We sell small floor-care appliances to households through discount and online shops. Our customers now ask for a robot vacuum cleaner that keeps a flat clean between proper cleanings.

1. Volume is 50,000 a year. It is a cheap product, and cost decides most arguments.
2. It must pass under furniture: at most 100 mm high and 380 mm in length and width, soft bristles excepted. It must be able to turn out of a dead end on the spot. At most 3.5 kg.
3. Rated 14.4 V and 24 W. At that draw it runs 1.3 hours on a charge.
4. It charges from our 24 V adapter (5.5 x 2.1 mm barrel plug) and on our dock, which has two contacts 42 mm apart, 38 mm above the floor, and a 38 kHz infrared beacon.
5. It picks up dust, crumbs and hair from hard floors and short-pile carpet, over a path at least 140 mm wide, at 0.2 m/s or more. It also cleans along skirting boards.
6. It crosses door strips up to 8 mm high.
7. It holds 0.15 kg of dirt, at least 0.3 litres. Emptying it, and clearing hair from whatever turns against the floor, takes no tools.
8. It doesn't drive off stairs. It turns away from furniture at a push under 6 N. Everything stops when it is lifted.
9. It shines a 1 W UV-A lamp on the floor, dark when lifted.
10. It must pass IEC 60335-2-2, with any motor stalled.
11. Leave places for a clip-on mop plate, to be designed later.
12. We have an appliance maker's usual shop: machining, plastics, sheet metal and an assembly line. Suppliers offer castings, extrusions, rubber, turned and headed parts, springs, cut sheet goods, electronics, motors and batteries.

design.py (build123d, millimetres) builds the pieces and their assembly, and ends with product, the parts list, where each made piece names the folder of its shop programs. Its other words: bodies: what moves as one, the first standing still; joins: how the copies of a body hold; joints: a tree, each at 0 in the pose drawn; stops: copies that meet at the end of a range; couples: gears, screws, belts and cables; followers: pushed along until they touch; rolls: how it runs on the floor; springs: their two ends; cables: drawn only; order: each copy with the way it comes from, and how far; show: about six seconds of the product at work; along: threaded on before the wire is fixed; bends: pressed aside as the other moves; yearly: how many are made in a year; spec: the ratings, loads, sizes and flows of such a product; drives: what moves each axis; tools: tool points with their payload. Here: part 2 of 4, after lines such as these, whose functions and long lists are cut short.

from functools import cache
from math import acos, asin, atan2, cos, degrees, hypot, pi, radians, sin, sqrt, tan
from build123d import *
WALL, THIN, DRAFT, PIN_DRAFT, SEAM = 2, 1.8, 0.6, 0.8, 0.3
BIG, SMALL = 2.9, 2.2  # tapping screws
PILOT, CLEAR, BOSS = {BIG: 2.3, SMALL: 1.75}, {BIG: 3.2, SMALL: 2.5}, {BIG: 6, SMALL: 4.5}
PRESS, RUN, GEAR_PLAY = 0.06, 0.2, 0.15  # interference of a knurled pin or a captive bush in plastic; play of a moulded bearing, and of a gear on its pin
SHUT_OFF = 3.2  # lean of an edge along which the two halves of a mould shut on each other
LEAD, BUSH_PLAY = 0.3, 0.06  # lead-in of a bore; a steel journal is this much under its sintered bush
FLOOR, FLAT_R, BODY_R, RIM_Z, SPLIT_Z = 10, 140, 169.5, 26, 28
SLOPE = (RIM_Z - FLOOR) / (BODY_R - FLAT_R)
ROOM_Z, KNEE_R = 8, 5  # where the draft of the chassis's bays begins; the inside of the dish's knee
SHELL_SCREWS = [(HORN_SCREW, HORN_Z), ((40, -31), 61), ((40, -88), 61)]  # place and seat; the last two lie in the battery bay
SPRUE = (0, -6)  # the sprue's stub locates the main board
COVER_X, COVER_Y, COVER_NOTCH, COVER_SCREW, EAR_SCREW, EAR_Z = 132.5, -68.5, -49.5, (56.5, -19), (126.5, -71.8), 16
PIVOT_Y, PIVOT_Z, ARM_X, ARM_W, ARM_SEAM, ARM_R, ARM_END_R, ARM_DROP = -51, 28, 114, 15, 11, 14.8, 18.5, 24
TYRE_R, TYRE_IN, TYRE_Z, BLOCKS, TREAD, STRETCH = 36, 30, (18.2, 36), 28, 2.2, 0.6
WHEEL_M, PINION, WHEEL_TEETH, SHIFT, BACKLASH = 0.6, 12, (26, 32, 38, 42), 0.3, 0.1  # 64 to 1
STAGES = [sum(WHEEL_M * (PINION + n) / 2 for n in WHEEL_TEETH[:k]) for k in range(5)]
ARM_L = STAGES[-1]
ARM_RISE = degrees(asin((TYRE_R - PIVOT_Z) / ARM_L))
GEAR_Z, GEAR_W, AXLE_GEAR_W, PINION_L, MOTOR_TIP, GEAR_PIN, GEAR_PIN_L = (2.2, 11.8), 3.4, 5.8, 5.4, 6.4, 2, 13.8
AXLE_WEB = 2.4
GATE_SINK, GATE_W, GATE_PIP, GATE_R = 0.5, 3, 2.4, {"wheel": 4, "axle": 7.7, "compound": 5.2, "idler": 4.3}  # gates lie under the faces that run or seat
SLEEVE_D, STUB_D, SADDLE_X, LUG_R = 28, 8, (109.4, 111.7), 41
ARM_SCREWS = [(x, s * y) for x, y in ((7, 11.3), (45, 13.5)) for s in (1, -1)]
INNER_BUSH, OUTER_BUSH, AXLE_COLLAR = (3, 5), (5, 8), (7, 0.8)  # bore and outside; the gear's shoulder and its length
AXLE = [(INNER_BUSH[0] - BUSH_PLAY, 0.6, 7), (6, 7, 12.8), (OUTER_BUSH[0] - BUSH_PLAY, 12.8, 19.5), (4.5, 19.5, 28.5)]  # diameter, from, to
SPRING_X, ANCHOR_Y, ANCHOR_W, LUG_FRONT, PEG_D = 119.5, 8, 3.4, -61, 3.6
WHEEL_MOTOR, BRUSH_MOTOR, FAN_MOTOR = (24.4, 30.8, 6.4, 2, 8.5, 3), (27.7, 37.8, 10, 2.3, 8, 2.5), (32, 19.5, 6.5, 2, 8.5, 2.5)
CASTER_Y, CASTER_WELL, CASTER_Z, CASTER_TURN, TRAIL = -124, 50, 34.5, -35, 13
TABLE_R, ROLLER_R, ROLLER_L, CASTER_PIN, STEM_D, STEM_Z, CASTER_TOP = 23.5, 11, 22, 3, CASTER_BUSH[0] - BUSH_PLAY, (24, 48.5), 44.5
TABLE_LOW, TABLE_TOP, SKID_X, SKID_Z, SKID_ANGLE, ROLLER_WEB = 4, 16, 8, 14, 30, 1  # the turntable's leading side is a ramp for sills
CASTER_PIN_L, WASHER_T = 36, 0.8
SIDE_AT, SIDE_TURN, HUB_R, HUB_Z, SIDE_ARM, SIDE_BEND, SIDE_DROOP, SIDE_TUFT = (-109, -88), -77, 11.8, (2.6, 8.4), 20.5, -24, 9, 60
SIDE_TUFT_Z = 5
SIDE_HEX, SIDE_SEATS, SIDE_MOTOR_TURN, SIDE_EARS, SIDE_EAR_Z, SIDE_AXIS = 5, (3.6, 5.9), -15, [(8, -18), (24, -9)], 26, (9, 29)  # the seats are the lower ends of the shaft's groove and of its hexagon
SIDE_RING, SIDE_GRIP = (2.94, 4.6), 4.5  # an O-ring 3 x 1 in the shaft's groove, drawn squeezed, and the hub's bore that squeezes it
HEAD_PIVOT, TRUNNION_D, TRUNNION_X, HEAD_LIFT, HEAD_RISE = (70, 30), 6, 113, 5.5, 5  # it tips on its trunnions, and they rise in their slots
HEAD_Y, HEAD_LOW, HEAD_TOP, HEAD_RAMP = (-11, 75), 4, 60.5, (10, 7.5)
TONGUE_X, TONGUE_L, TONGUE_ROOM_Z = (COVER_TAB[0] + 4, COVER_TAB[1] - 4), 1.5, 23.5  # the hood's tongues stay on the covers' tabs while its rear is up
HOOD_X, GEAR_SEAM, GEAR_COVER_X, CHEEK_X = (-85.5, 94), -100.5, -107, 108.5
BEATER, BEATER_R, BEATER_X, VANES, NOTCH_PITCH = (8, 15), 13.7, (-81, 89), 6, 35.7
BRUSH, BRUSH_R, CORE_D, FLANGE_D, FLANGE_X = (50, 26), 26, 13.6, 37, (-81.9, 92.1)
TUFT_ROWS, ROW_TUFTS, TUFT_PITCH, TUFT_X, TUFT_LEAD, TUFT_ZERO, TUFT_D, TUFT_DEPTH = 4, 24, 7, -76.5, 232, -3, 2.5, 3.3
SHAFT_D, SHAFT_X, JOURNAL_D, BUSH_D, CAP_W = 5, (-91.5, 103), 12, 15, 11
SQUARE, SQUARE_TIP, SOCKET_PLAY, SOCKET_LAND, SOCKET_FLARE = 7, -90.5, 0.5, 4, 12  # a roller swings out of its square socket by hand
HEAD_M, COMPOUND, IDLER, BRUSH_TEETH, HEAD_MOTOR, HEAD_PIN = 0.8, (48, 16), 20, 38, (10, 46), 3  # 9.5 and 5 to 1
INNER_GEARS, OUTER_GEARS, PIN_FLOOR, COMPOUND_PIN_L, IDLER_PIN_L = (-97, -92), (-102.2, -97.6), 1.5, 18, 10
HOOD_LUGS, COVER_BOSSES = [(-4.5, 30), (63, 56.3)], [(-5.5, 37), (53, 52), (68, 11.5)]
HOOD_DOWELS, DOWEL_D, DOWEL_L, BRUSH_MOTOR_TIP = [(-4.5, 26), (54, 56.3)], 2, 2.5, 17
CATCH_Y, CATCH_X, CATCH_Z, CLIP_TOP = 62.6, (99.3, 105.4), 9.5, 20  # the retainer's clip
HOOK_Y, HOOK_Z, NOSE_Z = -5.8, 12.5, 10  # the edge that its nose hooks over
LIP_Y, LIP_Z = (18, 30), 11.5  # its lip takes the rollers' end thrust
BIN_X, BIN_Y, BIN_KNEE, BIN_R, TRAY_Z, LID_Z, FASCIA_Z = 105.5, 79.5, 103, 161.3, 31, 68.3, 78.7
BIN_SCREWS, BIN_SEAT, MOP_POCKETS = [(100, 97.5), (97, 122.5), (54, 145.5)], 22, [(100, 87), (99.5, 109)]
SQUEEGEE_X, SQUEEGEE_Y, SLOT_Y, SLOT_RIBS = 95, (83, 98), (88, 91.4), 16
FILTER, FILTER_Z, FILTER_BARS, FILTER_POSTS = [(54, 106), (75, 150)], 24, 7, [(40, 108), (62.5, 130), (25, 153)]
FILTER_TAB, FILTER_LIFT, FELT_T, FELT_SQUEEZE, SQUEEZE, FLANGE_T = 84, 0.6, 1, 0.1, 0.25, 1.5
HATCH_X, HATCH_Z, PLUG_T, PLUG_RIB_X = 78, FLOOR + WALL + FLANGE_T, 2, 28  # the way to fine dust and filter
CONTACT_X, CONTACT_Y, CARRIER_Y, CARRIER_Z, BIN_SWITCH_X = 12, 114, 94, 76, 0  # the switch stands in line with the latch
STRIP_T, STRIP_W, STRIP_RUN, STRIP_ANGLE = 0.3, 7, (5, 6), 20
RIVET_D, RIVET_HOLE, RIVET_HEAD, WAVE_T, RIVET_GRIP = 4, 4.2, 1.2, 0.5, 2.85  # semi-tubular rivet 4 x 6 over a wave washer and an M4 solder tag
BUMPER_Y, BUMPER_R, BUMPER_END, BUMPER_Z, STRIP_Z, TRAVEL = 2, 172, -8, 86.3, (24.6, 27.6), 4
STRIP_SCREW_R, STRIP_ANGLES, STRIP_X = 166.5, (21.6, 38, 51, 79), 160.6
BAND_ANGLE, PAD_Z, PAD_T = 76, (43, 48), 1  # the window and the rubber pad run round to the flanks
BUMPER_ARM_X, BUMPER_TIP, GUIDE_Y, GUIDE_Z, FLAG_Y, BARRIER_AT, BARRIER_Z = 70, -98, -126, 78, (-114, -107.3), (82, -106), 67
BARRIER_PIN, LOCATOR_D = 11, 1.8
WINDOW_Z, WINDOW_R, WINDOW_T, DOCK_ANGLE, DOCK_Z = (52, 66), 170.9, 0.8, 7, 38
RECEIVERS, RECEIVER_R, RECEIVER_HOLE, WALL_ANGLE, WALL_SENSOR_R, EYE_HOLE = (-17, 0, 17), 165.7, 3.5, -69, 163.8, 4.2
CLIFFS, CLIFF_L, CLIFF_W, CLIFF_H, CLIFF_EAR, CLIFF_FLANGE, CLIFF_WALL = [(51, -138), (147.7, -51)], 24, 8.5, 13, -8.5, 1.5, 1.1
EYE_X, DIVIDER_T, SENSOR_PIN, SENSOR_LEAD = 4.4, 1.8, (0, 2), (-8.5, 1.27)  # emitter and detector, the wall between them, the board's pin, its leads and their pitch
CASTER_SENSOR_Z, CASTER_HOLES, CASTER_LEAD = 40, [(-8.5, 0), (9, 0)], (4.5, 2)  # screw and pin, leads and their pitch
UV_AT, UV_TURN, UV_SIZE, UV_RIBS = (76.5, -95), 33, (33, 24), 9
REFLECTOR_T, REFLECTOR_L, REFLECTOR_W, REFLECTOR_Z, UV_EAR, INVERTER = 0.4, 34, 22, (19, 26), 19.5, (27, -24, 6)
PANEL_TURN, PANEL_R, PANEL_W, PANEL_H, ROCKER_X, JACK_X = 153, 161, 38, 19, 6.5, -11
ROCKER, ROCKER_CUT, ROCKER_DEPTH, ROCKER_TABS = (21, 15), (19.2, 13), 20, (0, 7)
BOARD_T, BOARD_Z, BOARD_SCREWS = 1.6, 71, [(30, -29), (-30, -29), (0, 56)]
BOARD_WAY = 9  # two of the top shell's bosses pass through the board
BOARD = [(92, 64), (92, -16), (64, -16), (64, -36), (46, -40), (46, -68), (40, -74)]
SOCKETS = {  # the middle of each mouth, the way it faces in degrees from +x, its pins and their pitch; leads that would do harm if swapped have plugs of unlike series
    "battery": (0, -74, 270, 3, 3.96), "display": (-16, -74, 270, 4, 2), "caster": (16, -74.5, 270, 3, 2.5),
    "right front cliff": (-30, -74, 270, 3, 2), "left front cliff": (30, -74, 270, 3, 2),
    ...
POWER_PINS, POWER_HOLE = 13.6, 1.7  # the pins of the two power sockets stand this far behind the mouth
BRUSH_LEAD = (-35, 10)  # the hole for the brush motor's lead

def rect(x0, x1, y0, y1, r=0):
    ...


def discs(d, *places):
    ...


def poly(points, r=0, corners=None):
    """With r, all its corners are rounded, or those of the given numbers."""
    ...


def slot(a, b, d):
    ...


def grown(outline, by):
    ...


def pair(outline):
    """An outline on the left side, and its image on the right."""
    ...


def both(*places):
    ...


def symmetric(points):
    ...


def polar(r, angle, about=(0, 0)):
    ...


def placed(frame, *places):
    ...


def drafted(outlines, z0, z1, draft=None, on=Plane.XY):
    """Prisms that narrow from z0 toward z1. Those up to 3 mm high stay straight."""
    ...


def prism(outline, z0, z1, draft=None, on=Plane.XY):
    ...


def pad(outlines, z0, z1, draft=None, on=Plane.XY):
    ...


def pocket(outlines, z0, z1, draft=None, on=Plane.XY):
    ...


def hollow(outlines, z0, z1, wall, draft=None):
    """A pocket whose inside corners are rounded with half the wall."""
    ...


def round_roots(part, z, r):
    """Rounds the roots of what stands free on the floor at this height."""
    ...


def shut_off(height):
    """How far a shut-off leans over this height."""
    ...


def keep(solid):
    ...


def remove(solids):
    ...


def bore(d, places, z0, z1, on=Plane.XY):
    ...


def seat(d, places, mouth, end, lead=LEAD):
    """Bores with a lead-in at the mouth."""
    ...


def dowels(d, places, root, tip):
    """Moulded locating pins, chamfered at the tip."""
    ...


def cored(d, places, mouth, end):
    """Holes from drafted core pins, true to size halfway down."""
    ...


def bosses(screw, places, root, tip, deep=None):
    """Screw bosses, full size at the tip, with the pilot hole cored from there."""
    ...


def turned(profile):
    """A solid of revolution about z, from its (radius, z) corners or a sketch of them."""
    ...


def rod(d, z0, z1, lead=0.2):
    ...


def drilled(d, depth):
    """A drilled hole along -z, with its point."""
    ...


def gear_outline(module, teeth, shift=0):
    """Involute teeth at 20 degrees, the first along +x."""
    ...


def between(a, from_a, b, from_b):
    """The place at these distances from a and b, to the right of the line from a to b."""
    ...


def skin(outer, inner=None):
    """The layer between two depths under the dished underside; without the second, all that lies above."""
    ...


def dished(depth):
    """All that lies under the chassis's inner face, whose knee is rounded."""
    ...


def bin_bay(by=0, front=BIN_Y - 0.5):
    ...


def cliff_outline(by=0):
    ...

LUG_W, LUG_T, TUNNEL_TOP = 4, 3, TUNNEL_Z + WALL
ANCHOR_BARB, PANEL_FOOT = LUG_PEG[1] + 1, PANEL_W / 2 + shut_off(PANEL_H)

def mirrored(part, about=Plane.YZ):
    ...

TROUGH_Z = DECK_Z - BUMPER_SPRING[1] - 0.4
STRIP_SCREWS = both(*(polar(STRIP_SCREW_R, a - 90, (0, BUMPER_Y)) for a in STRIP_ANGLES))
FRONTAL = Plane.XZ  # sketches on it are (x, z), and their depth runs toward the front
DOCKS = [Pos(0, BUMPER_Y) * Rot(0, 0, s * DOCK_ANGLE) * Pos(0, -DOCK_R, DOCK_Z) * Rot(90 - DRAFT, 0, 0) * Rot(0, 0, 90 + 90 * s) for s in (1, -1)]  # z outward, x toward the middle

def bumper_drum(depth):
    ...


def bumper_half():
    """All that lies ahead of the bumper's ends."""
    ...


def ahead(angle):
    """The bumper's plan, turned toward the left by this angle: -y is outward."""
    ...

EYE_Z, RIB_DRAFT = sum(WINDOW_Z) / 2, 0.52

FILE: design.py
WALL_SENSOR = ahead(WALL_ANGLE) * Pos(0, -WALL_SENSOR_R, EYE_Z) * Rot(-90 - RIB_DRAFT, 0, 0) * Rot(0, 0, 180)
RECEIVER_EYES = [ahead(a) * Pos(0, -WINDOW_R, EYE_Z) * Rot(90, 0, 0) for a in RECEIVERS]  # z outward
WALL_EYES = [ahead(WALL_ANGLE) * Pos(x, -WINDOW_R, EYE_Z) * Rot(90, 0, 0) for x in (EYE_X, -EYE_X)]


def front_sector(angle):
    return poly([(0, BUMPER_Y), *(polar(250, a - 90, (0, BUMPER_Y)) for a in (-angle, 0, angle))])


def bumper_opening():
    """The window's recess, as the front slide forms it."""
    end = BUMPER_Y - WINDOW_R * cos(radians(BAND_ANGLE)) + 0.5
    return drafted(rect(-175, 175, -175, end) - discs(2 * WINDOW_R, (0, BUMPER_Y)), *WINDOW_Z, 0)


def baffles(angle, r, xs):
    """Ribs inside the bumper that shade a sensor's eyes; it is glued to their edges."""
    top = BUMPER_Z - WALL + 0.5
    edge = r - (top - EYE_Z) * tan(radians(RIB_DRAFT))
    return [rib & bumper_drum(1.1) for rib in drafted([ahead(angle) * rect(x - 0.85, x + 0.85, -BUMPER_R, -edge) for x in xs], top, WINDOW_Z[0] + 1, RIB_DRAFT)]


@cache
def make_bumper(holes=True):
    under, x = BUMPER_Z - WALL, BUMPER_ARM_X
    with BuildPart() as bumper:
        add(bumper_drum(0) - bumper_drum(WALL))
        bore(310, [(0, BUMPER_Y)], under - 1, BUMPER_Z + 1)
        ties = [Pos(0, BUMPER_Y) * Rot(0, 0, a) * rect(STRIP_SCREW_R, BUMPER_R - 1.2, -2.3, 2.3) for b in STRIP_ANGLES for a in (b - 90, 270 - b)]
        pad(discs(5.5, *STRIP_SCREWS), under + 0.3, STRIP_Z[1], 0.52)
        pad(ties, under - 1.5, STRIP_Z[1], 0.52)
        keep(bumper_half())
        cored(PILOT[SMALL], STRIP_SCREWS, STRIP_Z[1], STRIP_Z[1] + 7)
        pad(pair(rect(x - 7, x + 7, -143, BUMPER_TIP, 2)), under, BUMPER_Z)  # guide arms
        pad(discs(5.5, *both((x, GUIDE_Y))), under + 1, GUIDE_Z - SEAM)
        bore(PILOT[SMALL], both((x, GUIDE_Y)), GUIDE_Z - 1, under + 0.5)
        pad(pair(rect(x - 0.9, x + 0.9, *FLAG_Y)), under + 1, BARRIER_Z + 3.5)
        pad(pair(rect(x - 1.7, x + 1.7, BUMPER_TIP - 1.6, BUMPER_TIP)), under, TROUGH_Z + SEAM)
        add([rib for a in RECEIVERS for rib in baffles(a, RECEIVER_R, (-2.5, 2.5))] + baffles(WALL_ANGLE, WALL_SENSOR_R, (-11.2, 0, 11.2)))
        remove(bumper_opening())
        if holes:  # for the charging contacts and the sensors' eyes
            remove([frame * drilled(d, 2 * WALL) for frames, d in ((DOCKS, RIVET_HOLE), (RECEIVER_EYES, RECEIVER_HOLE), (WALL_EYES, EYE_HOLE)) for frame in frames])
    return bumper.part


def make_bumper_window():
    band = discs(2 * (WINDOW_R + WINDOW_T), (0, BUMPER_Y)) - discs(2 * WINDOW_R, (0, BUMPER_Y))
    with BuildPart() as window:
        pad(band & front_sector(BAND_ANGLE), WINDOW_Z[0] + SEAM / 2, WINDOW_Z[1] - SEAM / 2, 0)
    return window.part


def make_bumper_pad():
    with BuildPart() as strip:
        pad(front_sector(BAND_ANGLE), *PAD_Z, 0)
        keep(bumper_drum(-PAD_T) - bumper_drum(0))
    return strip.part


def make_bumper_strip():
    centre, (low, top) = (0, BUMPER_Y), STRIP_Z
    gap = poly([polar(150, -25.5, centre), polar(168, -25.5, centre), polar(168, -14, centre), polar(150, -14, centre)]) & discs(334.6, centre)
    tail = poly([polar(163, -9, centre), (167.5, BUMPER_END), (150, BUMPER_END)])
    flank = poly([(150, -48), (164, -40), (STRIP_X + 0.8, -36.5), (STRIP_X, -34), (STRIP_X, -20), (150, -20)])  # clear of the body's side over the whole stroke
    with BuildPart() as strip:
        pad((discs(2 * BUMPER_R - 0.6, centre) - discs(326.6, centre)) & rect(-180, 180, -180, BUMPER_END), top, low)
        chamfer(strip.faces().sort_by(Axis.Z)[0].edges().sort_by(SortBy.LENGTH)[-1], 1.2)
        pocket(pair(gap) + pair(tail) + pair(flank), low - 1, top + 1, 0)
        bore(CLEAR[SMALL], STRIP_SCREWS, low, top)
        bore(4.6, STRIP_SCREWS, low, low + 1.9)
    return strip.part


def make_switch_panel():
    """Its face is z = 0, and its rim stands outward from there."""
    w, h = PANEL_W / 2, PANEL_H / 2
    with BuildPart() as panel:
        pad(rect(-PANEL_FOOT - 2.6, PANEL_FOOT + 2.6, -h, h), -1.5, 0)
        pad(poly(symmetric([(PANEL_FOOT, -h), (w, h)])), 0, 7.4)
        pocket(rect(-w + 1.5, w - 1.5, -h + 1.5, h - 1.5, 1), 7.4, 0)
        pocket(rect(ROCKER_X - ROCKER_CUT[0] / 2, ROCKER_X + ROCKER_CUT[0] / 2, -ROCKER_CUT[1] / 2, ROCKER_CUT[1] / 2), -1.5, 0)  # cut-out for a 21 x 15 rocker switch
        bore(8.2, [(JACK_X, 0)], -1.5, 0)  # for the M8 barrel socket
    return panel.part


def make_contact_carrier():
    with BuildPart() as carrier:
        pad(rect(-21, 21, CARRIER_Y - 4.8, CARRIER_Y + 5, 2), CARRIER_Z, CARRIER_Z + THIN)
        pad(pair(rect(CONTACT_X + STRIP_W / 2 + 0.2, CONTACT_X + STRIP_W / 2 + 2, CARRIER_Y - 4, CONTACT_Y + 6))
            + pair(rect(CONTACT_X - STRIP_W / 2 - 2, CONTACT_X - STRIP_W / 2 - 0.2, CARRIER_Y - 4, CONTACT_Y + 6)), CARRIER_Z + THIN, CARRIER_Z - 2.5)
        pad(rect(-CONTACT_X - 5, CONTACT_X + 5, CONTACT_Y + 1, CONTACT_Y + 5.5), CARRIER_Z, CARRIER_Z + THIN)
        bore(CLEAR[SMALL], both((CONTACT_X, CARRIER_Y)), CARRIER_Z, CARRIER_Z + THIN)
    return carrier.part


def folded(start, heading, legs, thickness, radius):
    """The section of a bent strip. Its lower face runs from start; legs: each straight length and the angle that follows, up if positive."""
    lower, upper, at = [], [], start
    up = lambda p, a: polar(thickness, a + 90, p)
    for length, angle in legs:
        end = polar(length, heading, at)
        lower.append(Edge.make_line(at, end))
        upper.append(Edge.make_line(up(at, heading), up(end, heading)))
        at = end
        if angle:
            side, r = (90, radius + thickness) if angle > 0 else (-90, radius)
            arc = [(polar(r, heading - side + angle * k / 2, polar(r, heading + side, end)), heading + angle * k / 2) for k in range(3)]
            lower.append(Edge.make_three_point_arc(*(p for p, _ in arc)))
            upper.append(Edge.make_three_point_arc(*(up(*p) for p in arc)))
            at, heading = arc[-1]
    ends = [Edge.make_line(start, upper[0] @ 0), Edge.make_line(at, up(at, heading))]
    return Sketch([Face(Wire(lower + upper + ends))])


STRIP_BEND_R, STRIP_PRELOAD = 0.6, 0.9
STRIP_FALL = CARRIER_Z - STRIP_T - (LID_Z + WALL + RIVET_HEAD - STRIP_PRELOAD) - (2 * STRIP_BEND_R + STRIP_T) * (1 - cos(radians(STRIP_ANGLE)))
STRIP_LEGS = [(STRIP_RUN[0] + 6, -STRIP_ANGLE), (STRIP_FALL / sin(radians(STRIP_ANGLE)), 2 * STRIP_ANGLE), (STRIP_RUN[1], 0)]


def make_contact_strip():
    """Along x, its screw hole at the origin."""
    with BuildPart() as strip:
        pad(folded((-STRIP_RUN[0], 0), 0, STRIP_LEGS, STRIP_T, STRIP_BEND_R), -STRIP_W / 2, STRIP_W / 2, 0, Plane.XZ)
        bore(CLEAR[SMALL], [(0, 0)], 0, STRIP_T)
    return strip.part


# Sensors and lamp

def sensor_outline():
    return cliff_outline(0.25) + slot((0, -3), (0, CLIFF_EAR), 7.4)


def make_cliff_window():
    def slanted(depth):  # the foot follows the slope of the underside
        return prism(poly([(-9, depth - CLIFF_H - 9 * SLOPE), (9, depth - CLIFF_H + 9 * SLOPE), (9, 5), (-9, 5)]), -20, 20, 0, Plane.YZ)
    with BuildPart() as window:
        add(prism(cliff_outline(), 0, -20) & slanted(0))
        pad(cliff_outline(0.6) + slot((0, -3), (0, CLIFF_EAR), 7), 0, CLIFF_FLANGE)
        cells = (prism(cliff_outline(-CLIFF_WALL), CLIFF_FLANGE, -20) & slanted(1.3)) - prism(rect(-2.3, 2.3, -5, 5), -CLIFF_H - 3, CLIFF_FLANGE + 1)
        remove([cell.fillet(CLIFF_WALL / 2, cell.edges() - cell.faces().sort_by(Axis.Z)[-1].edges()) for cell in cells.solids()])
        pocket(rect(-DIVIDER_T / 2 - 0.15, DIVIDER_T / 2 + 0.15, -4.9, 6), -CLIFF_H - 3, CLIFF_FLANGE)  # two panes, one on each side of the chassis's wall
        bore(CLEAR[SMALL], [(0, CLIFF_EAR)], 0, CLIFF_FLANGE)
    return window.part


def make_sensor_board():
    with BuildPart() as board:
        pad(sensor_outline(), 0, BOARD_T)
        fillet([e for e in board.edges().filter_by(Axis.Z) if abs(e.center().X) < 5 and -5 < e.center().Y < 0], 1)
        bore(CLEAR[SMALL], [(0, CLIFF_EAR)], 0, BOARD_T)
        bore(DIVIDER_T - 0.3, [SENSOR_PIN], 0, BOARD_T)
    return board.part


def make_caster_board():
    with BuildPart() as board:
        pad(rect(-12, 12, -4.5, 4.5, 1), 0, BOARD_T)
        bore(CLEAR[SMALL], CASTER_HOLES[:1], 0, BOARD_T)
        bore(LOCATOR_D + RUN, CASTER_HOLES[1:], 0, BOARD_T)
    return board.part


def make_main_board(sockets=True):
    with BuildPart() as board:
        pad(poly(symmetric(BOARD), 1.5), 0, BOARD_T)
        bore(2.7, BOARD_SCREWS, 0, BOARD_T)
        bore(5.4, [SPRUE], 0, BOARD_T)
        bore(BOARD_WAY, both(SHELL_SCREWS[1][0]), 0, BOARD_T)
        bore(14, [BRUSH_LEAD], 0, BOARD_T)
        if sockets:
            for x, y, facing, pins, pitch in (SOCKETS["battery"], SOCKETS["switch"]):
                bore(POWER_HOLE, placed(Pos(x, y) * Rot(0, 0, facing), *((-POWER_PINS, pitch * (k - (pins - 1) / 2)) for k in range(pins))), 0, BOARD_T)
    return board.part


def make_uv_window():
    w, h = UV_SIZE[0] / 2 - 0.15, UV_SIZE[1] / 2 - 0.15
    with BuildPart() as window:
        pad(rect(-w, w, -h, h, 2.85), FLOOR + 0.3, FLOOR + WALL)
        pad(rect(-w - 1.6, w + 1.6, -h - 1.6, h + 1.6, 3), FLOOR + WALL, FLOOR + 3.3)
        pad(pair(rect(11.6, 17.5, -7.5, 7.5) - rect(12.8, 18, -6.2, 6.2)), FLOOR + 3.3, FLOOR + 5.3)  # seats of the lamp's holders
        ys = [(k - (UV_RIBS - 1) / 2) * 2.2 for k in range(UV_RIBS)]
        pocket([poly([(y - 0.9, FLOOR + 0.2), (y + 0.9, FLOOR + 0.2), (y, FLOOR + 1)]) for y in ys], 2.5 - w, w - 2.5, 0, Plane.YZ)
    return window.part


REFLECTOR_BEND_R, EAR_ROOT = 0.8, 15
REFLECTOR_WALL = REFLECTOR_Z[1] - REFLECTOR_Z[0] - 2 * REFLECTOR_BEND_R - REFLECTOR_T
REFLECTOR_EAR = UV_EAR + 4.5 - REFLECTOR_W / 2 - 2 * REFLECTOR_BEND_R - REFLECTOR_T
REFLECTOR_LEGS = [(REFLECTOR_EAR, 90), (REFLECTOR_WALL, -90), (REFLECTOR_W, -90), (REFLECTOR_WALL, 90), (REFLECTOR_EAR, 0)]


def make_reflector():
    with BuildPart() as reflector:
        pad(folded((-UV_EAR - 4.5, REFLECTOR_Z[0]), 0, REFLECTOR_LEGS, REFLECTOR_T, REFLECTOR_BEND_R), -REFLECTOR_L / 2, REFLECTOR_L / 2, 0, Plane.YZ)
        keep(prism(poly(symmetric([(5, -UV_EAR - 4.5), (REFLECTOR_L / 2, -EAR_ROOT), (REFLECTOR_L / 2, EAR_ROOT), (5, UV_EAR + 4.5)])), 0, 40, 0))
        bore(CLEAR[BIG], [(0, UV_EAR), (0, -UV_EAR)], REFLECTOR_Z[0], REFLECTOR_Z[0] + 1)
    return reflector.part


# Wheel units

def arm_outline(by=0):
    r, end, neck = ARM_R + by, ARM_END_R + by, 34
    heel = polar(end, 100, (ARM_L, 0))
    with BuildSketch() as sketch:
        with BuildLine():
            Polyline(heel, (neck, r), (0, r))
            ThreePointArc((0, r), (-r, 0), (0, -r))
            Polyline((0, -r), (neck, -r), (heel[0], -heel[1]))
            ThreePointArc((heel[0], -heel[1]), (ARM_L + end, 0), heel)
        make_face()
    return sketch.sketch


GEAR_PINS, PIN_SLOT, BARB_Z = [(x, 0) for x in STAGES[1:4]], 0.4, 6.8


def barb_window():
    return rect(-1.5, 1.5, LUG_R + 1.1, LUG_R + 5)


@cache
def make_left_arm_case():
    _, _, boss, _, pitch, thread = WHEEL_MOTOR
    front = placed(Rot(0, 0, -ARM_RISE), *((LUG_FRONT - PIVOT_Y, z) for z in (8, LUG_R + 1.5)))
    with BuildPart() as case:
        pad(arm_outline(), 0, ARM_SEAM, 1)
        hollow(arm_outline(-1.6), ARM_SEAM, THIN, THIN, 1)
        pad(poly([*front, (-2.8, LUG_R + 3.5), (LUG_W, LUG_R + 3), (LUG_W, 8)]) - arm_outline(-1), 0, LUG_T)  # lug for the spring and the drop switch
        pad(discs(PEG_D, (0, LUG_R)), LUG_T, 8, 1)
        pocket(barb_window(), 0, BARB_Z, SHUT_OFF)
        pad(rect(-0.9, 0.9, LUG_R, LUG_R + 3.1), BARB_Z, 8, 1)  # keeps the spring's loop on its peg
        pad(discs(5, *GEAR_PINS[1:]), 0, -1, 1)
        pad(discs(2 * ARM_R - 0.4), 0, SADDLE_X[1] + 0.3 - ARM_X, 2)
        pad(discs(SLEEVE_D), -1, -5.5, 1)
        hollow(discs(WHEEL_MOTOR[0] + 0.4), -5.5, 0, 1.6, 1)
        pad(discs(BOSS[SMALL] + 0.1, *ARM_SCREWS), 1, ARM_SEAM)
        cored(PILOT[SMALL], ARM_SCREWS, ARM_SEAM, ARM_SEAM - 5.5)
        pad(discs(5, *GEAR_PINS), 1, GEAR_Z[0] - RUN)
        pad(discs(7.6, (ARM_L, 0)), 1, AXLE[0][2] - 0.3)
        seat(GEAR_PIN - 0.02, GEAR_PINS, GEAR_Z[0] - RUN, 0)  # a light press keeps the pins upright until the lid takes their other ends
        seat(INNER_BUSH[1] - PRESS, [(ARM_L, 0)], AXLE[0][2] - 0.3, AXLE[0][2] - 4.2)
        cored(3.5, [(ARM_L, 0)], 4, 0)
        seat(boss + 0.1, [(0, 0)], 0, 3)
        bore(thread + 0.3, [(0, pitch), (0, -pitch)], 0, 3)
    return case.part


def make_right_arm_case():
    return mirrored(make_left_arm_case(), Plane.XZ)


def make_arm_lid():
    with BuildPart() as lid:
        pad(arm_outline(-0.2), ARM_SEAM, ARM_W, 1)
        pocket(arm_outline(-1.7), ARM_SEAM, ARM_W - THIN, 1)
        pad(discs(6.4, *ARM_SCREWS), ARM_W - 1, ARM_SEAM)
        pad(discs(5, *GEAR_PINS), ARM_W - 1, GEAR_Z[1] + RUN)
        pad(discs(12), ARM_W, ARM_W + 0.5)
        pad(discs(STUB_D), ARM_W, COVER_X - ARM_X, 0)
        pocket(discs(4.4), ARM_W - THIN, ARM_W + 1.8)
        pad(discs(11.5, (ARM_L, 0)), ARM_W, AXLE[2][2] - 1, 1)
        for x, r, side in ((0, ARM_R - 1.7, -1), (ARM_L, ARM_END_R - 1.7, 1)):  # a spigot at each end finds the case before the pins enter
            top, tip = ARM_W - 1.5, ARM_SEAM - 2
            spigot = turned([(r - 1.35, top), (r + 0.7, top), (r + 0.7, ARM_SEAM), (r, ARM_SEAM), (r, tip + 0.6), (r - 0.4, tip), (r - 1.25, tip)])
            add(Pos(x, 0) * (spigot & prism(rect(side, side * 30, -30, 30), top, tip)))
        seat(OUTER_BUSH[1] - PRESS, [(ARM_L, 0)], ARM_W - THIN, AXLE[2][2] - 2.5)
        bore(6.4, [(ARM_L, 0)], ARM_SEAM, 25)
        mouth, floor = GEAR_Z[1] + RUN, GEAR_PIN_L + 0.25
        seat(GEAR_PIN + 0.05, GEAR_PINS[2:], mouth, floor)  # the last stage pushes its pin away from the axle, so this seat is round
        for x, y in GEAR_PINS[:2]:  # the other pins stand in slots along the train, which take the teeth's force and leave the pitch to the case
            ends = (x - PIN_SLOT / 2, y), (x + PIN_SLOT / 2, y)
            pocket(slot(*ends, GEAR_PIN + 0.05), mouth, floor, 0)
            pocket(slot(*ends, GEAR_PIN + 0.05 + 2 * LEAD), mouth, mouth + LEAD, 45)
        cored(CLEAR[SMALL], ARM_SCREWS, ARM_W, ARM_SEAM)
        cored(4.5, ARM_SCREWS, ARM_W, ARM_W - WALL)
    return lid.part


def web(module, teeth, hub_d, z0, z1):
    """Cores a gear out between its hub and its rim."""
    pocket(discs(module * (teeth - 3.1) - 3) - discs(hub_d), z0, z1, 0)


def gate_land(kind):
    """It reaches from the hub out past a gear's gate."""
    return rect(2, GATE_R[kind] + GATE_W / 2, -GATE_W / 2, GATE_W / 2)


def make_wheel_pinion():
    with BuildPart() as pinion:
        pad(gear_outline(WHEEL_M, PINION, SHIFT), 0, PINION_L, 0)
        seat(WHEEL_MOTOR[3] - PRESS, [(0, 0)], 0, MOTOR_TIP - GEAR_Z[0])  # it is pressed on until the shaft bottoms
    return pinion.part


def make_wheel_gear(stage):
    teeth, length = WHEEL_TEETH[stage], GEAR_Z[1] - GEAR_Z[0]
    with BuildPart() as gear:
        pad(gear_outline(WHEEL_M, teeth, -SHIFT), 0, GEAR_W, 0)
        pad(gear_outline(WHEEL_M, PINION, SHIFT), GEAR_W, length, 0)
        web(WHEEL_M, teeth, 5.6, 0, GEAR_W - THIN)
        pad(gate_land("wheel"), GEAR_W - THIN, GATE_SINK)
        for end in (0, length):
            seat(GEAR_PIN + GEAR_PLAY, [(0, 0)], end, GEAR_W)
    return gear.part


def make_first_gear():
    return make_wheel_gear(0)


def make_second_gear():
    return make_wheel_gear(1)


def make_third_gear():
    return make_wheel_gear(2)


def make_axle_gear():
    (d, low, end), top = AXLE[1], GEAR_Z[1]
    with BuildPart() as gear:
        pad(gear_outline(WHEEL_M, WHEEL_TEETH[3], -SHIFT), top - AXLE_GEAR_W, top, 0)
        hollow(discs(20.4), top - AXLE_GEAR_W, top - AXLE_WEB, AXLE_WEB)
        pad(discs(10.4), top, low + AXLE_COLLAR[1], 1)
        fillet(gear.faces().filter_by(Plane.XY).sort_by_distance((7, 0, top - AXLE_WEB))[0].inner_wires()[0].edges(), AXLE_WEB / 2)
        pad(discs(GATE_PIP, (GATE_R["axle"], 0)), top - AXLE_WEB, top - AXLE_GEAR_W + GATE_SINK)
        pad(discs(8.2), top, end)
        seat(d - 0.08, [(0, 0)], low + AXLE_COLLAR[1], end)
    return gear.part


def axle_profile():
    (d0, start, shoulder), (d1, _, neck), (d3, _, end) = AXLE[0], AXLE[1], AXLE[3]
    collar, gear = AXLE_COLLAR[0] / 2, shoulder + AXLE_COLLAR[1]
    return [(0, start), (d0 / 2 - LEAD, start), (d0 / 2, start + LEAD), (d0 / 2, shoulder), (collar, shoulder), (collar, gear), (d1 / 2, gear), (d1 / 2, neck),
            *((AXLE[2][0] / 2, z) for z in AXLE[2][1:]), (d3 / 2, AXLE[3][1]), (d3 / 2, end - 0.4), (d3 / 2 - 0.4, end), (0, end)]


def make_axle():
    with BuildPart() as axle:
        add(turned(axle_profile()))
    return axle.part

def make_wheel_hub():
    (inner, outer), (d, face, end), back = TYRE_Z, AXLE[3], ARM_W + 0.6
    with BuildPart() as hub:
        section = [(0, face), (6.6, face), (6.7, back), (19, back), (22, inner - 1.4), (TYRE_IN + 1, inner - 1.2), (TYRE_IN + 1, inner), (TYRE_IN + 0.2, inner), (TYRE_IN, outer),
                   (TYRE_IN - 1.7, outer), (TYRE_IN - 1.9, inner + 0.6), (21.5, inner + 0.4), (18.5, back + THIN), (8.5, back + THIN), (8.4, face + THIN), (4.6, face + THIN), (4.4, end + THIN), (0, end + THIN)]
        add(turned(poly(section, THIN / 2, (1, 10, 13, 14, 15))))
        ribs = drafted([Rot(0, 0, 60 * k) * rect(4, TYRE_IN - 1, -0.7, 0.7) for k in range(6)], inner - 1, end - 0.5, 1)
        add([rib - prism(discs(15), back, face + 1, 0) for rib in ribs])
        seat(d - PRESS, [(0, 0)], face, end)  # it is pressed on until the axle bottoms
    return hub.part


def make_hub_cap():
    top, r, foot = TYRE_Z[1], TYRE_IN - 1.7, AXLE[3][2] - 0.5  # it stands on the hub's ribs
    with BuildPart() as cap:
        add(turned(poly([(0, top), (r - 0.05, top), (r - 0.15, foot), (r - 1.4, foot), (r - 1.5, top - WALL), (0, top - WALL)], WALL / 2, [4])))
        pocket([Rot(0, 0, 72 * k) * slot((18.5, -3), (18.5, 3), 10) for k in range(5)] + [discs(14)], top, top - 0.9)
    return cap.part


def make_tyre():
    (inner, outer), middle, pitch = TYRE_Z, sum(TYRE_Z) / 2, 360 / BLOCKS
    gap = poly([(TYRE_R - TREAD, -1.5), (TYRE_R + 1, -2.1), (TYRE_R + 1, 2.1), (TYRE_R - TREAD, 1.5)])
    with BuildPart() as tyre:
        add(turned([(TYRE_IN - STRETCH, inner), (TYRE_R - 1.6, inner), (TYRE_R - 0.4, inner + 1.4), (TYRE_R, middle - 1.1), (TYRE_R, middle + 1.1), (TYRE_R - 0.4, outer - 1.4), (TYRE_R - 1.6, outer), (TYRE_IN - STRETCH, outer)]))
        pocket([Rot(0, 0, pitch * k) * gap for k in range(BLOCKS)], inner, middle - 1.2, 0)
        pocket([Rot(0, 0, pitch * (k + 0.5)) * gap for k in range(BLOCKS)], outer, middle + 1.2, 0)
    return tyre.part


# Caster and side brush

def roller_window(by=0):
    x, y = ROLLER_R + 0.8 + by, ROLLER_L / 2 + 0.4 + by
    return poly([(TRAIL - x, -5), (TRAIL - x + 2.6, -y), (TABLE_R + 5, -y), (TABLE_R + 5, y), (TRAIL - x + 2.6, y), (TRAIL - x, 5)])


def caster_pin_holes():
    return drafted(discs(CASTER_PIN - PRESS, (TRAIL, ROLLER_R)), -30, 30, 0, FRONTAL)


def dish(depth, top):
    """The turntable's form at a depth under its face: a shallow bowl, with a ramp on its leading side."""
    r, reach, slope = TABLE_R - depth, TABLE_R + SKID_X, tan(radians(SKID_ANGLE))
    bowl = turned([(0, TABLE_LOW + depth), (12, TABLE_LOW + depth), (19 - 0.3 * depth, 7.6 + depth), (r - 0.1, 10 + 0.7 * depth), (r, TABLE_TOP), (r, top + 1), (0, top + 1)])
    rim = SKID_Z + depth / cos(radians(SKID_ANGLE))
    return bowl & Pos(SKID_X, 0) * turned([(0, 0), (reach - rim / slope, 0), (reach + 1, rim + slope), (reach + 1, top), (0, top)])


@cache
def make_turntable(holes=True):
    """The roller trails along +x. The stem's boss carries the nose's weight to the bush's flange."""
    top, low = CASTER_Z - 1, TABLE_LOW - 0.5
    with BuildPart() as table:
        add(dish(0, TABLE_TOP) - dish(THIN, TABLE_TOP + 1))
        walls = [*drafted(roller_window(1.6), low, 2 * ROLLER_R + 2.6), *drafted(rect(TRAIL - 3.6, TRAIL + 3.6, -22, 22), low, 14), *drafted(discs(8.4), low, top)]
        add([s & dish(0.6, top + 1) & prism(discs(2 * TABLE_R - 1), low, top + 1) for s in walls])
        hollow(roller_window(), low, 2 * ROLLER_R + 0.9, 1.6)
        pocket(rect(TRAIL - 2, TRAIL + 2, -15, 15), low, ROLLER_R + CASTER_PIN / 2 - 0.1)
        seat(STEM_D - PRESS, [(0, 0)], top, STEM_Z[0])
        if holes:
            remove(caster_pin_holes())
    return table.part


def make_caster_roller():
    half = ROLLER_L / 2
    with BuildPart() as roller:
        with BuildSketch(Plane.XZ):
            with BuildLine():
                ThreePointArc((ROLLER_R - 3, -half), (ROLLER_R, 0), (ROLLER_R - 3, half))
                Polyline((ROLLER_R - 3, half), (0, half), (0, -half), (ROLLER_R - 3, -half))
            make_face()
        revolve(axis=Axis.Z)
        for end in (half, -half):
            pocket(discs(13.6) - discs(6), end, ROLLER_WEB * end / half, 1)
            cored(CASTER_PIN + 0.25, [(0, 0)], end, 0)
    return roller.part


CLIP_GROOVE = (3.2, CASTER_TOP + WASHER_T + 0.4, CASTER_TOP + WASHER_T + 1.05)  # for a DIN 6799 clip


def stem_profile(groove=True):
    r, (low, top), (d, a, b) = STEM_D / 2, STEM_Z, CLIP_GROOVE
    return [(0, low), (r - 0.4, low), (r, low + 0.4), *([(r, a), (d / 2, a), (d / 2, b), (r, b)] if groove else []), (r, top - 0.4), (r - 0.4, top), (0, top)]


def make_caster_stem():
    with BuildPart() as stem:
        add(turned(stem_profile()))
    return stem.part


def make_caster_pin():
    return make_pin(CASTER_PIN, 0, CASTER_PIN_L)


SIDE_SOCKET_D, SIDE_SOCKET_L = 3.2, 6


def side_tuft_frames():
    """At the mouth of each arm, with z along its tuft."""
    return [Rot(0, 0, 120 * k) * Pos(SIDE_ARM, 0, SIDE_TUFT_Z) * Rot(0, 0, SIDE_BEND) * Rot(0, 90 + SIDE_DROOP, 0) for k in range(3)]


@cache
def make_side_hub(holes=True):
    low, top = HUB_Z
    with BuildPart() as hub:
        pad(discs(2 * HUB_R), top, low)
        chamfer(hub.edges().group_by(Axis.Z)[0], 0.8)
        arm = poly(placed(Pos(SIDE_ARM, 0) * Rot(0, 0, SIDE_BEND), (0, -2.7), (0, 2.7), (-7, 2.7)) + [(9, 4.5), (10, -3)] + placed(Pos(SIDE_ARM, 0) * Rot(0, 0, SIDE_BEND), (-6, -2.7)))
        pad([Rot(0, 0, 120 * k) * arm for k in range(3)], top, low)
        pocket(discs(2 * HUB_R - 4) - discs(9.4), top, low + WALL)
        pocket(poly([polar((SIDE_HEX + 0.1) / sqrt(3), 60 * k) for k in range(6)]), top, SIDE_SEATS[1], 0)
        seat(SIDE_GRIP, [(0, 0)], SIDE_SEATS[1], low, 0.25)  # it is pushed over the shaft's rubber ring by hand
        bore(11, [(0, 0)], low, low + 0.4)
        if holes:
            remove([frame * drilled(SIDE_SOCKET_D, SIDE_SOCKET_L + 0.3 * SIDE_SOCKET_D) for frame in side_tuft_frames()])
    return hub.part


# Brush head: the cheeks and gears are drawn in (y, z), with their own z along the robot's x

COMPOUND_AT = between(HEAD_MOTOR, HEAD_M * (PINION + COMPOUND[0]) / 2, BRUSH, HEAD_M * (COMPOUND[1] + BRUSH_TEETH) / 2)
IDLER_AT = between(BEATER, HEAD_M * IDLER, COMPOUND_AT, HEAD_M * (IDLER + COMPOUND[1]) / 2)
HEAD_MOTOR_SCREWS = [(HEAD_MOTOR[0] + s * BRUSH_MOTOR[4], HEAD_MOTOR[1]) for s in (1, -1)]


def cheek_outline(by=0):
    front, rear = HEAD_Y
    outline = poly([(front, HEAD_LOW + HEAD_RAMP[1]), (front + HEAD_RAMP[0], HEAD_LOW), (rear, HEAD_LOW), (rear, 38), (70, HEAD_TOP), (19, HEAD_TOP), (-4, 54), (front, 42)], 5)
    return grown(outline, by) if by else outline


def hood_room(by=0):
    """The section that the rollers run in, open below and toward the bin."""
    small, large = BEATER_R + 1.1 + by, BRUSH_R + 1.2 + by
    return (discs(2 * small, BEATER) + rect(BEATER[0] - small, 40, 0, BEATER[1]) + rect(BEATER[0], 40, 0, BEATER[1] + small)
            + discs(2 * large, BRUSH) + rect(BRUSH[0], 90, 0, BRUSH[1] + large) + rect(30, 60, -5, BRUSH[1]))


def hood_pilots(side):
    """Holes in the hood's end, for the screws and the cheek's dowels."""
    end = HOOD_X[side > 0]
    return drafted(discs(PILOT[SMALL], *HOOD_LUGS), end - side * 6.5, end + side, 0, Plane.YZ) + drafted(discs(DOWEL_D + 0.1, *HOOD_DOWELS), end - side * (DOWEL_L + 0.4), end + side, 0, Plane.YZ)


@cache
def make_hood(holes=True):
    lip = FLOOR + WALL
    with BuildPart() as hood:
        pad((hood_room(THIN) + rect(HEAD_Y[0], 0, lip, lip + WALL)) & rect(-20, 71, lip, 70), *HOOD_X, 0, Plane.YZ)
        long_edges = hood.edges().filter_by(Axis.X)  # the root of the lip, and the valley between the rollers
        fillet([long_edges.sort_by_distance((0, *at))[0] for at in ((BEATER[0] - BEATER_R - 3, lip + WALL), (BEATER[0] + BEATER_R, BEATER[1] + BEATER_R + 3))], THIN / 2)
        pad(pair(rect(*TONGUE_X, HEAD_Y[0] - TONGUE_L, HEAD_Y[0] + 1)), lip, lip + WALL)
        for y, z in HOOD_LUGS:
            pad([rect(HOOD_X[0], HOOD_X[0] + 7.5, y - 2.5, y + 2.5), rect(HOOD_X[1] - 7.5, HOOD_X[1], y - 2.5, y + 2.5)], z - 12, z + 2.4)
        y, z = HOOD_DOWELS[1]
        pad([rect(HOOD_X[0], HOOD_X[0] + 4.2, y - 2.3, y + 2.3), rect(HOOD_X[1] - 4.2, HOOD_X[1], y - 2.3, y + 2.3)], z - 6, z + 2.3)
        pocket(hood_room(), HOOD_X[0] - 1, HOOD_X[1] + 1, 0, Plane.YZ)
        if holes:
            remove(hood_pilots(1) + hood_pilots(-1))
    return hood.part


def make_gear_case(reamed=True):
    face, floor, thrust = HOOD_X[0], HOOD_X[0] - WALL, INNER_GEARS[1] + 0.5
    with BuildPart() as case:
        pad(cheek_outline(), GEAR_SEAM, face)
        hollow(cheek_outline(-1.5), GEAR_SEAM, floor, THIN)
        bore(BOSS[SMALL] - 0.1, HOOD_LUGS, floor, floor - THIN)  # keeps the screws' seats flat
        pad(discs(BUSH_D + 3.6, BEATER, BRUSH) + rect(BEATER[0] - 6.5, BEATER[0] + 6.5, HEAD_LOW + 1, BEATER[1]), floor + 1, thrust + 1)  # each bush's flange lies between boss and gear
        pad(discs(6.6, COMPOUND_AT, IDLER_AT), floor + 1, thrust)
        cored(BUSH_D - 0.6, [BEATER, BRUSH], face, thrust + 1)
        if reamed:
            seat(BUSH_D, [BEATER, BRUSH], thrust + 1, face)
        seat(HEAD_PIN - PRESS / 2, [COMPOUND_AT, IDLER_AT], thrust, face - PIN_FLOOR)
        bosses(SMALL, COVER_BOSSES, floor + 1, GEAR_COVER_X + THIN, 6)
        bore(CLEAR[SMALL], HOOD_LUGS, floor, face)
        dowels(DOWEL_D, HOOD_DOWELS, face, face + DOWEL_L)
        seat(BRUSH_MOTOR[2] + 0.1, [HEAD_MOTOR], face, floor)
        bore(BRUSH_MOTOR[5] + 0.3, HEAD_MOTOR_SCREWS, floor, face)
    return case.part


def make_gear_cover():
    floor = GEAR_COVER_X + THIN
    with BuildPart() as cover:
        pad(cheek_outline(), GEAR_SEAM, GEAR_COVER_X)
        hollow(cheek_outline(-1.5), GEAR_SEAM, floor, THIN)
        pad(discs(6.6, COMPOUND_AT), floor - 1, OUTER_GEARS[0] - 0.3)
        seat(HEAD_PIN + 0.05, [COMPOUND_AT], OUTER_GEARS[0] - 0.3, floor - 0.4)
        pad(discs(4, (BEATER[0] - 3.5, BEATER[1] - 2), (BRUSH[0] + 4.5, BRUSH[1])), floor - 1, INNER_GEARS[0] - 0.3)  # thrust posts of the two output gears
        pad(discs(10, HEAD_PIVOT), GEAR_COVER_X, -CHEEK_X - 0.5)
        pad(discs(TRUNNION_D, HEAD_PIVOT), GEAR_COVER_X, -TRUNNION_X, 0)
        pocket(discs(3, HEAD_PIVOT), floor, 2 - TRUNNION_X)
        bore(CLEAR[SMALL], COVER_BOSSES, GEAR_COVER_X, floor)
    return cover.part


def lip_recess():
    return rect(LIP_Y[0] - 1.2, LIP_Y[1] + 1.2, 0, LIP_Z + 0.5)


def make_idle_cheek():
    face, floor, half = HOOD_X[1], HOOD_X[1] + WALL, CAP_W / 2 + 0.15
    with BuildPart() as cheek:
        pad(cheek_outline(), face, CHEEK_X)
        hollow(cheek_outline(-THIN), CHEEK_X, floor, THIN)
        pocket(rect(HEAD_Y[0] - 1, HEAD_Y[1] - 6, 0, HOOK_Z - THIN + 0.2), CHEEK_X, floor)
        bore(BOSS[SMALL] - 0.1, HOOD_LUGS, floor, floor + THIN)  # keeps the screws' seats flat
        for y, z in (BEATER, BRUSH):  # seats of the bearing caps, open downward
            pad((rect(y - half - 1.6, y + half + 1.6, z - 10, z + half + 1.6, 2.4) - rect(y - half, y + half, z - 12, z + half, 0.8)) & rect(y - 10, y + 10, z - half, z + 10), floor, SHAFT_X[1] + 2)
        round_roots(cheek, floor, 0.5)
        pocket([slot((y, z), (y, 0), SHAFT_D + 1) for y, z in (BEATER, BRUSH)], face, floor + 0.5)
        pocket(discs(FLANGE_D + 2, (BRUSH[0], -5.5)), face, floor)  # the roller's flange passes here as it is swung out
        ledges = [rect(HEAD_Y[0] + 1, HOOK_Y, HOOK_Z - THIN, HOOK_Z), rect(CATCH_Y + 0.2, HEAD_Y[1] - 1, CATCH_Z - WALL, CATCH_Z)]  # for the retainer's hook and its clip
        pad(ledges, floor, CHEEK_X - 1, 0.52)
        pad(rect(LIP_Y[0] - 3.5, LIP_Y[1] + 2.8, HEAD_LOW + WALL + 0.2, LIP_Z + 2.3), floor - 1, floor + THIN)  # the wall behind its lip
        pocket(lip_recess(), face, floor)
        dowels(DOWEL_D, HOOD_DOWELS, face, face - DOWEL_L)
        pad(discs(8.6, HEAD_PIVOT), floor, CHEEK_X + 0.5)
        pad(discs(TRUNNION_D, HEAD_PIVOT), CHEEK_X, TRUNNION_X, 0)
        pocket(discs(4.6, HEAD_PIVOT), face, CHEEK_X - 1.5)
        bore(CLEAR[SMALL], HOOD_LUGS, face, floor)
    return cheek.part


CLIP_BARB = [(0, HEAD_LOW), (0.15, CATCH_Z + 0.05), (0.9, CATCH_Z + 0.05)]
HOOK_GAP = [(-2, HEAD_LOW), (-2, HOOK_Z + 0.1), (0.3, HOOK_Z + 0.1), (0.2, HEAD_LOW)]
CLIP_GAP = [(-3.9, HEAD_LOW), (-3.7, CLIP_TOP - 1.9), (-3.1, CLIP_TOP - 1.3), (-2.1, CLIP_TOP - 1.3), (-1.5, CLIP_TOP - 1.9), (-1.3, HEAD_LOW)]


def across_clip(profile, y):
    """A section, in distances behind y and heights, drawn across the width of the clip."""
    return prism(poly([(y + u, z) for u, z in profile]), *CATCH_X, 0, Plane.YZ) & prism(rect(*CATCH_X, y - 8, y + 8), HEAD_LOW, CLIP_TOP + 1, SHUT_OFF)


def make_retainer():
    x0, x1, top, wall = HOOD_X[1] + WALL + 0.2, CHEEK_X, HEAD_LOW + WALL, SHAFT_X[1] + 2.15
    with BuildPart() as retainer:
        pad((cheek_outline() - cheek_outline(-WALL)) & rect(HOOK_Y - 2.4, HEAD_Y[1] - 6.3, 0, NOSE_Z), x0, x1, 0, Plane.YZ)
        for y, z in (BEATER, BRUSH):  # a pedestal under each cap and a wall behind it
            pad(rect(x0 + 0.2, x1 - 2, y - 4.2, y - 2.4), top, z - CAP_W / 2 - 0.1)
            pad(rect(wall, wall + WALL, y - 4.8, y + 0.4), top, z + 3)
        pad(rect(HOOD_X[1] + 0.1, x0 + 1, *LIP_Y), top, HEAD_LOW)
        pad(rect(HOOD_X[1] + 0.1, x0 - 0.3, *LIP_Y), top, LIP_Z)
        pocket(rect(CATCH_X[0] - 1.5, CATCH_X[1] + 1.5, 49.5, 55.5), HEAD_LOW, HEAD_LOW + 0.8)
        pocket(rect(CATCH_X[0] - 1.5, CATCH_X[1] + 1.5, CATCH_Y - 3.95, CATCH_Y + 3.5), HEAD_LOW, top)
        pocket(rect(CATCH_X[0] - 0.7, CATCH_X[1] + 0.7, HEAD_Y[0], HOOK_Y + 0.2), HEAD_LOW, NOSE_Z, 0)
        # the nose hooks over the cheek's front ledge; at the rear a hairpin clip lets go when its free end is pushed forward
        add(across_clip([*HOOK_GAP[1:3], (0.3, NOSE_Z - 1.5), (2, NOSE_Z - 2.5), (1.9, HOOK_Z + 1.9), (-2, HOOK_Z + 1.3)], HOOK_Y))
        add(across_clip([*CLIP_BARB, (0.9, CATCH_Z + 0.6), (0.05, CATCH_Z + 3.5), (-0.2, CLIP_TOP - 1.2), (-1.4, CLIP_TOP), (-3.8, CLIP_TOP), (-5, CLIP_TOP - 1.2), (-5.3, HEAD_LOW), *CLIP_GAP], CATCH_Y))
    return retainer.part


def make_bearing_cap():
    half, x0 = CAP_W / 2, HOOD_X[1] + WALL + 0.2
    with BuildPart() as cap:
        pad(rect(-half, half, -half, half, 2), x0, SHAFT_X[1] + 2)
        seat(SHAFT_D + RUN, [(0, 0)], x0, SHAFT_X[1] + 0.3)
        pocket(discs(GATE_W), SHAFT_X[1] + 2, SHAFT_X[1] + 2 - GATE_SINK)
    return cap.part


PINION_X = (HOOD_X[0] - BRUSH_MOTOR_TIP - 1.3, OUTER_GEARS[1] + 0.9)


def make_brush_pinion():
    with BuildPart() as pinion:
        pad(gear_outline(HEAD_M, PINION, SHIFT), PINION_X[0], PINION_X[1], 0)
        seat(BRUSH_MOTOR[3] - PRESS, [(0, 0)], PINION_X[1], HOOD_X[0] - BRUSH_MOTOR_TIP)  # it is pressed on until the shaft bottoms
    return pinion.part


def make_compound_gear():
    with BuildPart() as gear:
        pad(gear_outline(HEAD_M, COMPOUND[0], -SHIFT), *OUTER_GEARS, 0)
        pad(gear_outline(HEAD_M, COMPOUND[1]), OUTER_GEARS[1], INNER_GEARS[1] + 0.2, 0)
        web(HEAD_M, COMPOUND[0], 7, OUTER_GEARS[0], OUTER_GEARS[1] - 2)
        pad(gate_land("compound"), OUTER_GEARS[1] - 2, OUTER_GEARS[0] + GATE_SINK)
        seat(HEAD_PIN + GEAR_PLAY, [(0, 0)], INNER_GEARS[1] + 0.2, -110)
    return gear.part


def make_idler_gear():
    with BuildPart() as gear:
        pad(gear_outline(HEAD_M, IDLER), INNER_GEARS[0], INNER_GEARS[1] + 0.2, 0)
        web(HEAD_M, IDLER, 6.4, INNER_GEARS[0], INNER_GEARS[0] + 3)
        pad(discs(6), INNER_GEARS[0], OUTER_GEARS[1] + 0.1)  # runs against the face of the compound gear
        pocket(discs(GATE_W, (GATE_R["idler"], 0)), INNER_GEARS[1] + 0.2, INNER_GEARS[1] + 0.2 - GATE_SINK)
        seat(HEAD_PIN + GEAR_PLAY, [(0, 0)], INNER_GEARS[1] + 0.2, -110)
    return gear.part


def make_compound_pin():
    return make_pin(HEAD_PIN, 0, COMPOUND_PIN_L)


def make_idler_pin():
    return make_pin(HEAD_PIN, 0, IDLER_PIN_L)


def drive_square(by=0):
    return Rot(0, 0, 45) * rect(-SQUARE / 2 - by, SQUARE / 2 + by, -SQUARE / 2 - by, SQUARE / 2 + by, 0.8 + by)


def drive_end(root, tip, on=Plane.XY):
    """A roller's square, with a lead-in at its tip."""
    nose = tip - (0.6 if tip > root else -0.6)
    pad(drive_square(), nose, root, 0, on)
    pad(drive_square(), nose, tip, 27, on)


def socket_gear(teeth):
    land = SQUARE_TIP + SOCKET_LAND
    with BuildPart() as gear:
        pad(gear_outline(HEAD_M, teeth), INNER_GEARS[0], INNER_GEARS[1] + 0.2, 0)
        pad(discs(JOURNAL_D - RUN), INNER_GEARS[1], HOOD_X[0], 0)
        if teeth > 30:
            web(HEAD_M, teeth, 12, INNER_GEARS[0], INNER_GEARS[0] + 3)
        pocket(discs(6.6), INNER_GEARS[0], SHAFT_X[0] - 2.5, 1)
        pad(discs(GATE_PIP), SHAFT_X[0] - 2.5, INNER_GEARS[0] + GATE_SINK)  # a pip for the gate, inside the track of the thrust post
        pocket(drive_square(SOCKET_PLAY / 2), HOOD_X[0], SHAFT_X[0] - 0.3, 0)
        pocket(drive_square(SOCKET_PLAY / 2 + (HOOD_X[0] - land) * tan(radians(SOCKET_FLARE))), HOOD_X[0], land - 0.5, SOCKET_FLARE)
    return gear.part


def make_beater_gear():
    return socket_gear(IDLER)


def make_brush_gear():
    return socket_gear(BRUSH_TEETH)


def make_roller_shaft():
    """Along x. It is knurled wherever a roller is moulded or pressed on it."""
    with BuildPart() as shaft:
        add(Plane.YZ.location * rod(SHAFT_D, *SHAFT_X, LEAD))
    return shaft.part


def make_beater():
    """Along x."""
    (x0, x1), middle = BEATER_X, sum(BEATER_X) / 2
    vane = poly([(4, -1.2), (BEATER_R, -0.6), (BEATER_R, 0.6), (4, 1.2)])
    with BuildPart() as beater:
        pad(discs(12) + [Rot(0, 0, 360 * k / VANES) * vane for k in range(VANES)], x0, x1, 0, Plane.YZ)
        for x in (x0 + 2.5, x1 - 4.5):
            pad(discs(19), x, x + 2, 0, Plane.YZ)
        notches = [middle + NOTCH_PITCH * (k - 1.5) for k in range(4)]
        remove([Plane.YZ.location * turned(slot((BEATER_R - 3, x), (BEATER_R + 3, x), 3)) for x in notches])
        bore(SHAFT_D, [(0, 0)], x0, x1, Plane.YZ)
    return beater.part


def make_beater_flange(driven=False):
    length = BEATER_X[0] - SQUARE_TIP
    with BuildPart() as flange:
        add(turned([(0, 0), (7, 0), (7, 1.4), (11, 1.4), (11, 2.9), (0, 2.9)]))
        if driven:
            drive_end(2.9, length)
        seat(SHAFT_D - 0.1, [(0, 0)], 0, length)
    return flange.part


def make_beater_drive():
    return make_beater_flange(True)


def tuft_frames():
    """On the core's face, with z along each tuft: four helical rows."""
    xs = [TUFT_X + TUFT_PITCH * k for k in range(ROW_TUFTS)]
    return [Rot(180 + 360 * ((x - TUFT_ZERO) / TUFT_LEAD + row / TUFT_ROWS), 0, 0) * Pos(x, 0, CORE_D / 2) for row in range(TUFT_ROWS) for x in xs]


@cache
def make_brush_core(holes=True):
    """Along x."""
    (x0, x1), r, big = FLANGE_X, CORE_D / 2, FLANGE_D / 2
    with BuildPart() as core:
        add(Plane.YZ.location * turned([(SHAFT_D / 2, x0 - 1.2), (big, x0), (big, x0 + 1.2), (r, x0 + 2.6), (r, x1 - 2.6), (big, x1 - 1.2), (big, x1), (SHAFT_D / 2, x1 + 1.2)]))
        drive_end(x0, SQUARE_TIP, Plane.YZ)
        bore(SHAFT_D, [(0, 0)], *SHAFT_X, Plane.YZ)
        if holes:
            remove([frame * drilled(TUFT_D, TUFT_DEPTH) for frame in tuft_frames()])
    return core.part


# Bin

def bin_outline(by=0):
    return bin_bay(by - 0.8, BIN_Y - by) & discs(2 * (BIN_R + by))


def squeegee_outline(by=0):
    return rect(-SQUEEGEE_X - by, SQUEEGEE_X + by, SQUEEGEE_Y[0] - by, SQUEEGEE_Y[1] + by)


def filter_outline(by=0):
    (x0, y0), (x1, y1) = FILTER
    return poly(symmetric([(x0 + 0.6 * by, y0 - by), (x1 + 1.1 * by, y1), (x1, 175)])) & discs(2 * (BIN_R - 2.6 + by))


HATCH_LEAN = shut_off(TRAY_Z - HATCH_Z) / 2


def hatch():
    return prism(rect(-HATCH_X - HATCH_LEAN, HATCH_X + HATCH_LEAN, BIN_Y - 2, BIN_Y + 4), TRAY_Z, HATCH_Z, SHUT_OFF)


def make_bin_floor():
    with BuildPart() as floor:
        add(prism(bin_outline(), TRAY_Z, ROOM_Z) & skin(0))
        tray = (prism(bin_outline(-THIN), TRAY_Z, ROOM_Z) - dished(WALL)).solid()
        remove(tray.fillet(THIN / 2, [e for e in tray.edges() if e.center().Z < TRAY_Z - 0.01]))
        wells = pair(slot(BIN_SCREWS[2], polar(4, 70, BIN_SCREWS[2]), 8)) + [discs(8, *both(*BIN_SCREWS[:2]))]
        add([s & skin(0.5) & prism(bin_outline(-0.6), TRAY_Z, ROOM_Z) for s in drafted(wells, ROOM_Z, BIN_SEAT + 1.6)])
        pocket(discs(5.4, *both(*BIN_SCREWS)), ROOM_Z, BIN_SEAT)
        bore(CLEAR[SMALL], both(*BIN_SCREWS), FLOOR, BIN_SEAT + 2)
        add([s & skin(0.5) for s in drafted(discs(3.8, *both(*FILTER_POSTS)), ROOM_Z, FILTER_Z - FILTER_LIFT - 0.7)])  # the filter slides in freely over these posts
        pad(discs(3.4, *both(*FILTER_POSTS)), FILTER_Z - FILTER_LIFT - 0.7, FILTER_Z - FILTER_LIFT, 45)
        (ax, ay), (bx, by) = MOP_POCKETS  # pockets for the clips of a mop plate
        add([s & skin(0.5) for s in drafted(pair(discs(7.6, (ax, ay))) + pair(rect(bx - 4.4, bx + 4.4, by - 4.5, by + 4.5)), ROOM_Z, 20)])
        pocket(pair(discs(4.4, (ax, ay))) + pair(rect(bx - 2.8, bx + 2.8, by - 2.9, by + 2.9)), ROOM_Z, 18.4)
        pocket(squeegee_outline(), FLOOR - 1, FLOOR + WALL, 0)
        remove(hatch())
    return floor.part


def make_squeegee():
    (a, b), top, low = SLOT_Y, FLOOR + WALL, FLOOR - 2.5
    pitch = 2 * (SQUEEGEE_X - 2) / SLOT_RIBS
    with BuildPart() as squeegee:
        pad(squeegee_outline(), top, low)
        pad(squeegee_outline(0.9), top, top + FLANGE_T)
        pocket(squeegee_outline(-2), top + FLANGE_T, low + 2)
        blades = [poly([(a, low), (a - 2.6, low), (a - 1.2, 1), (a - 0.3, 1)]), poly([(b, low), (b + 2.6, low), (b + 1.2, 0.5), (b + 0.3, 0.5)])]
        pad(blades, -SQUEEGEE_X + 0.1, SQUEEGEE_X - 0.1, 0, Plane.YZ)
        pocket([rect(x + 0.6, x + pitch - 0.6, a, b) for x in (2 - SQUEEGEE_X + pitch * k for k in range(SLOT_RIBS))], low, low + 2)
    return squeegee.part
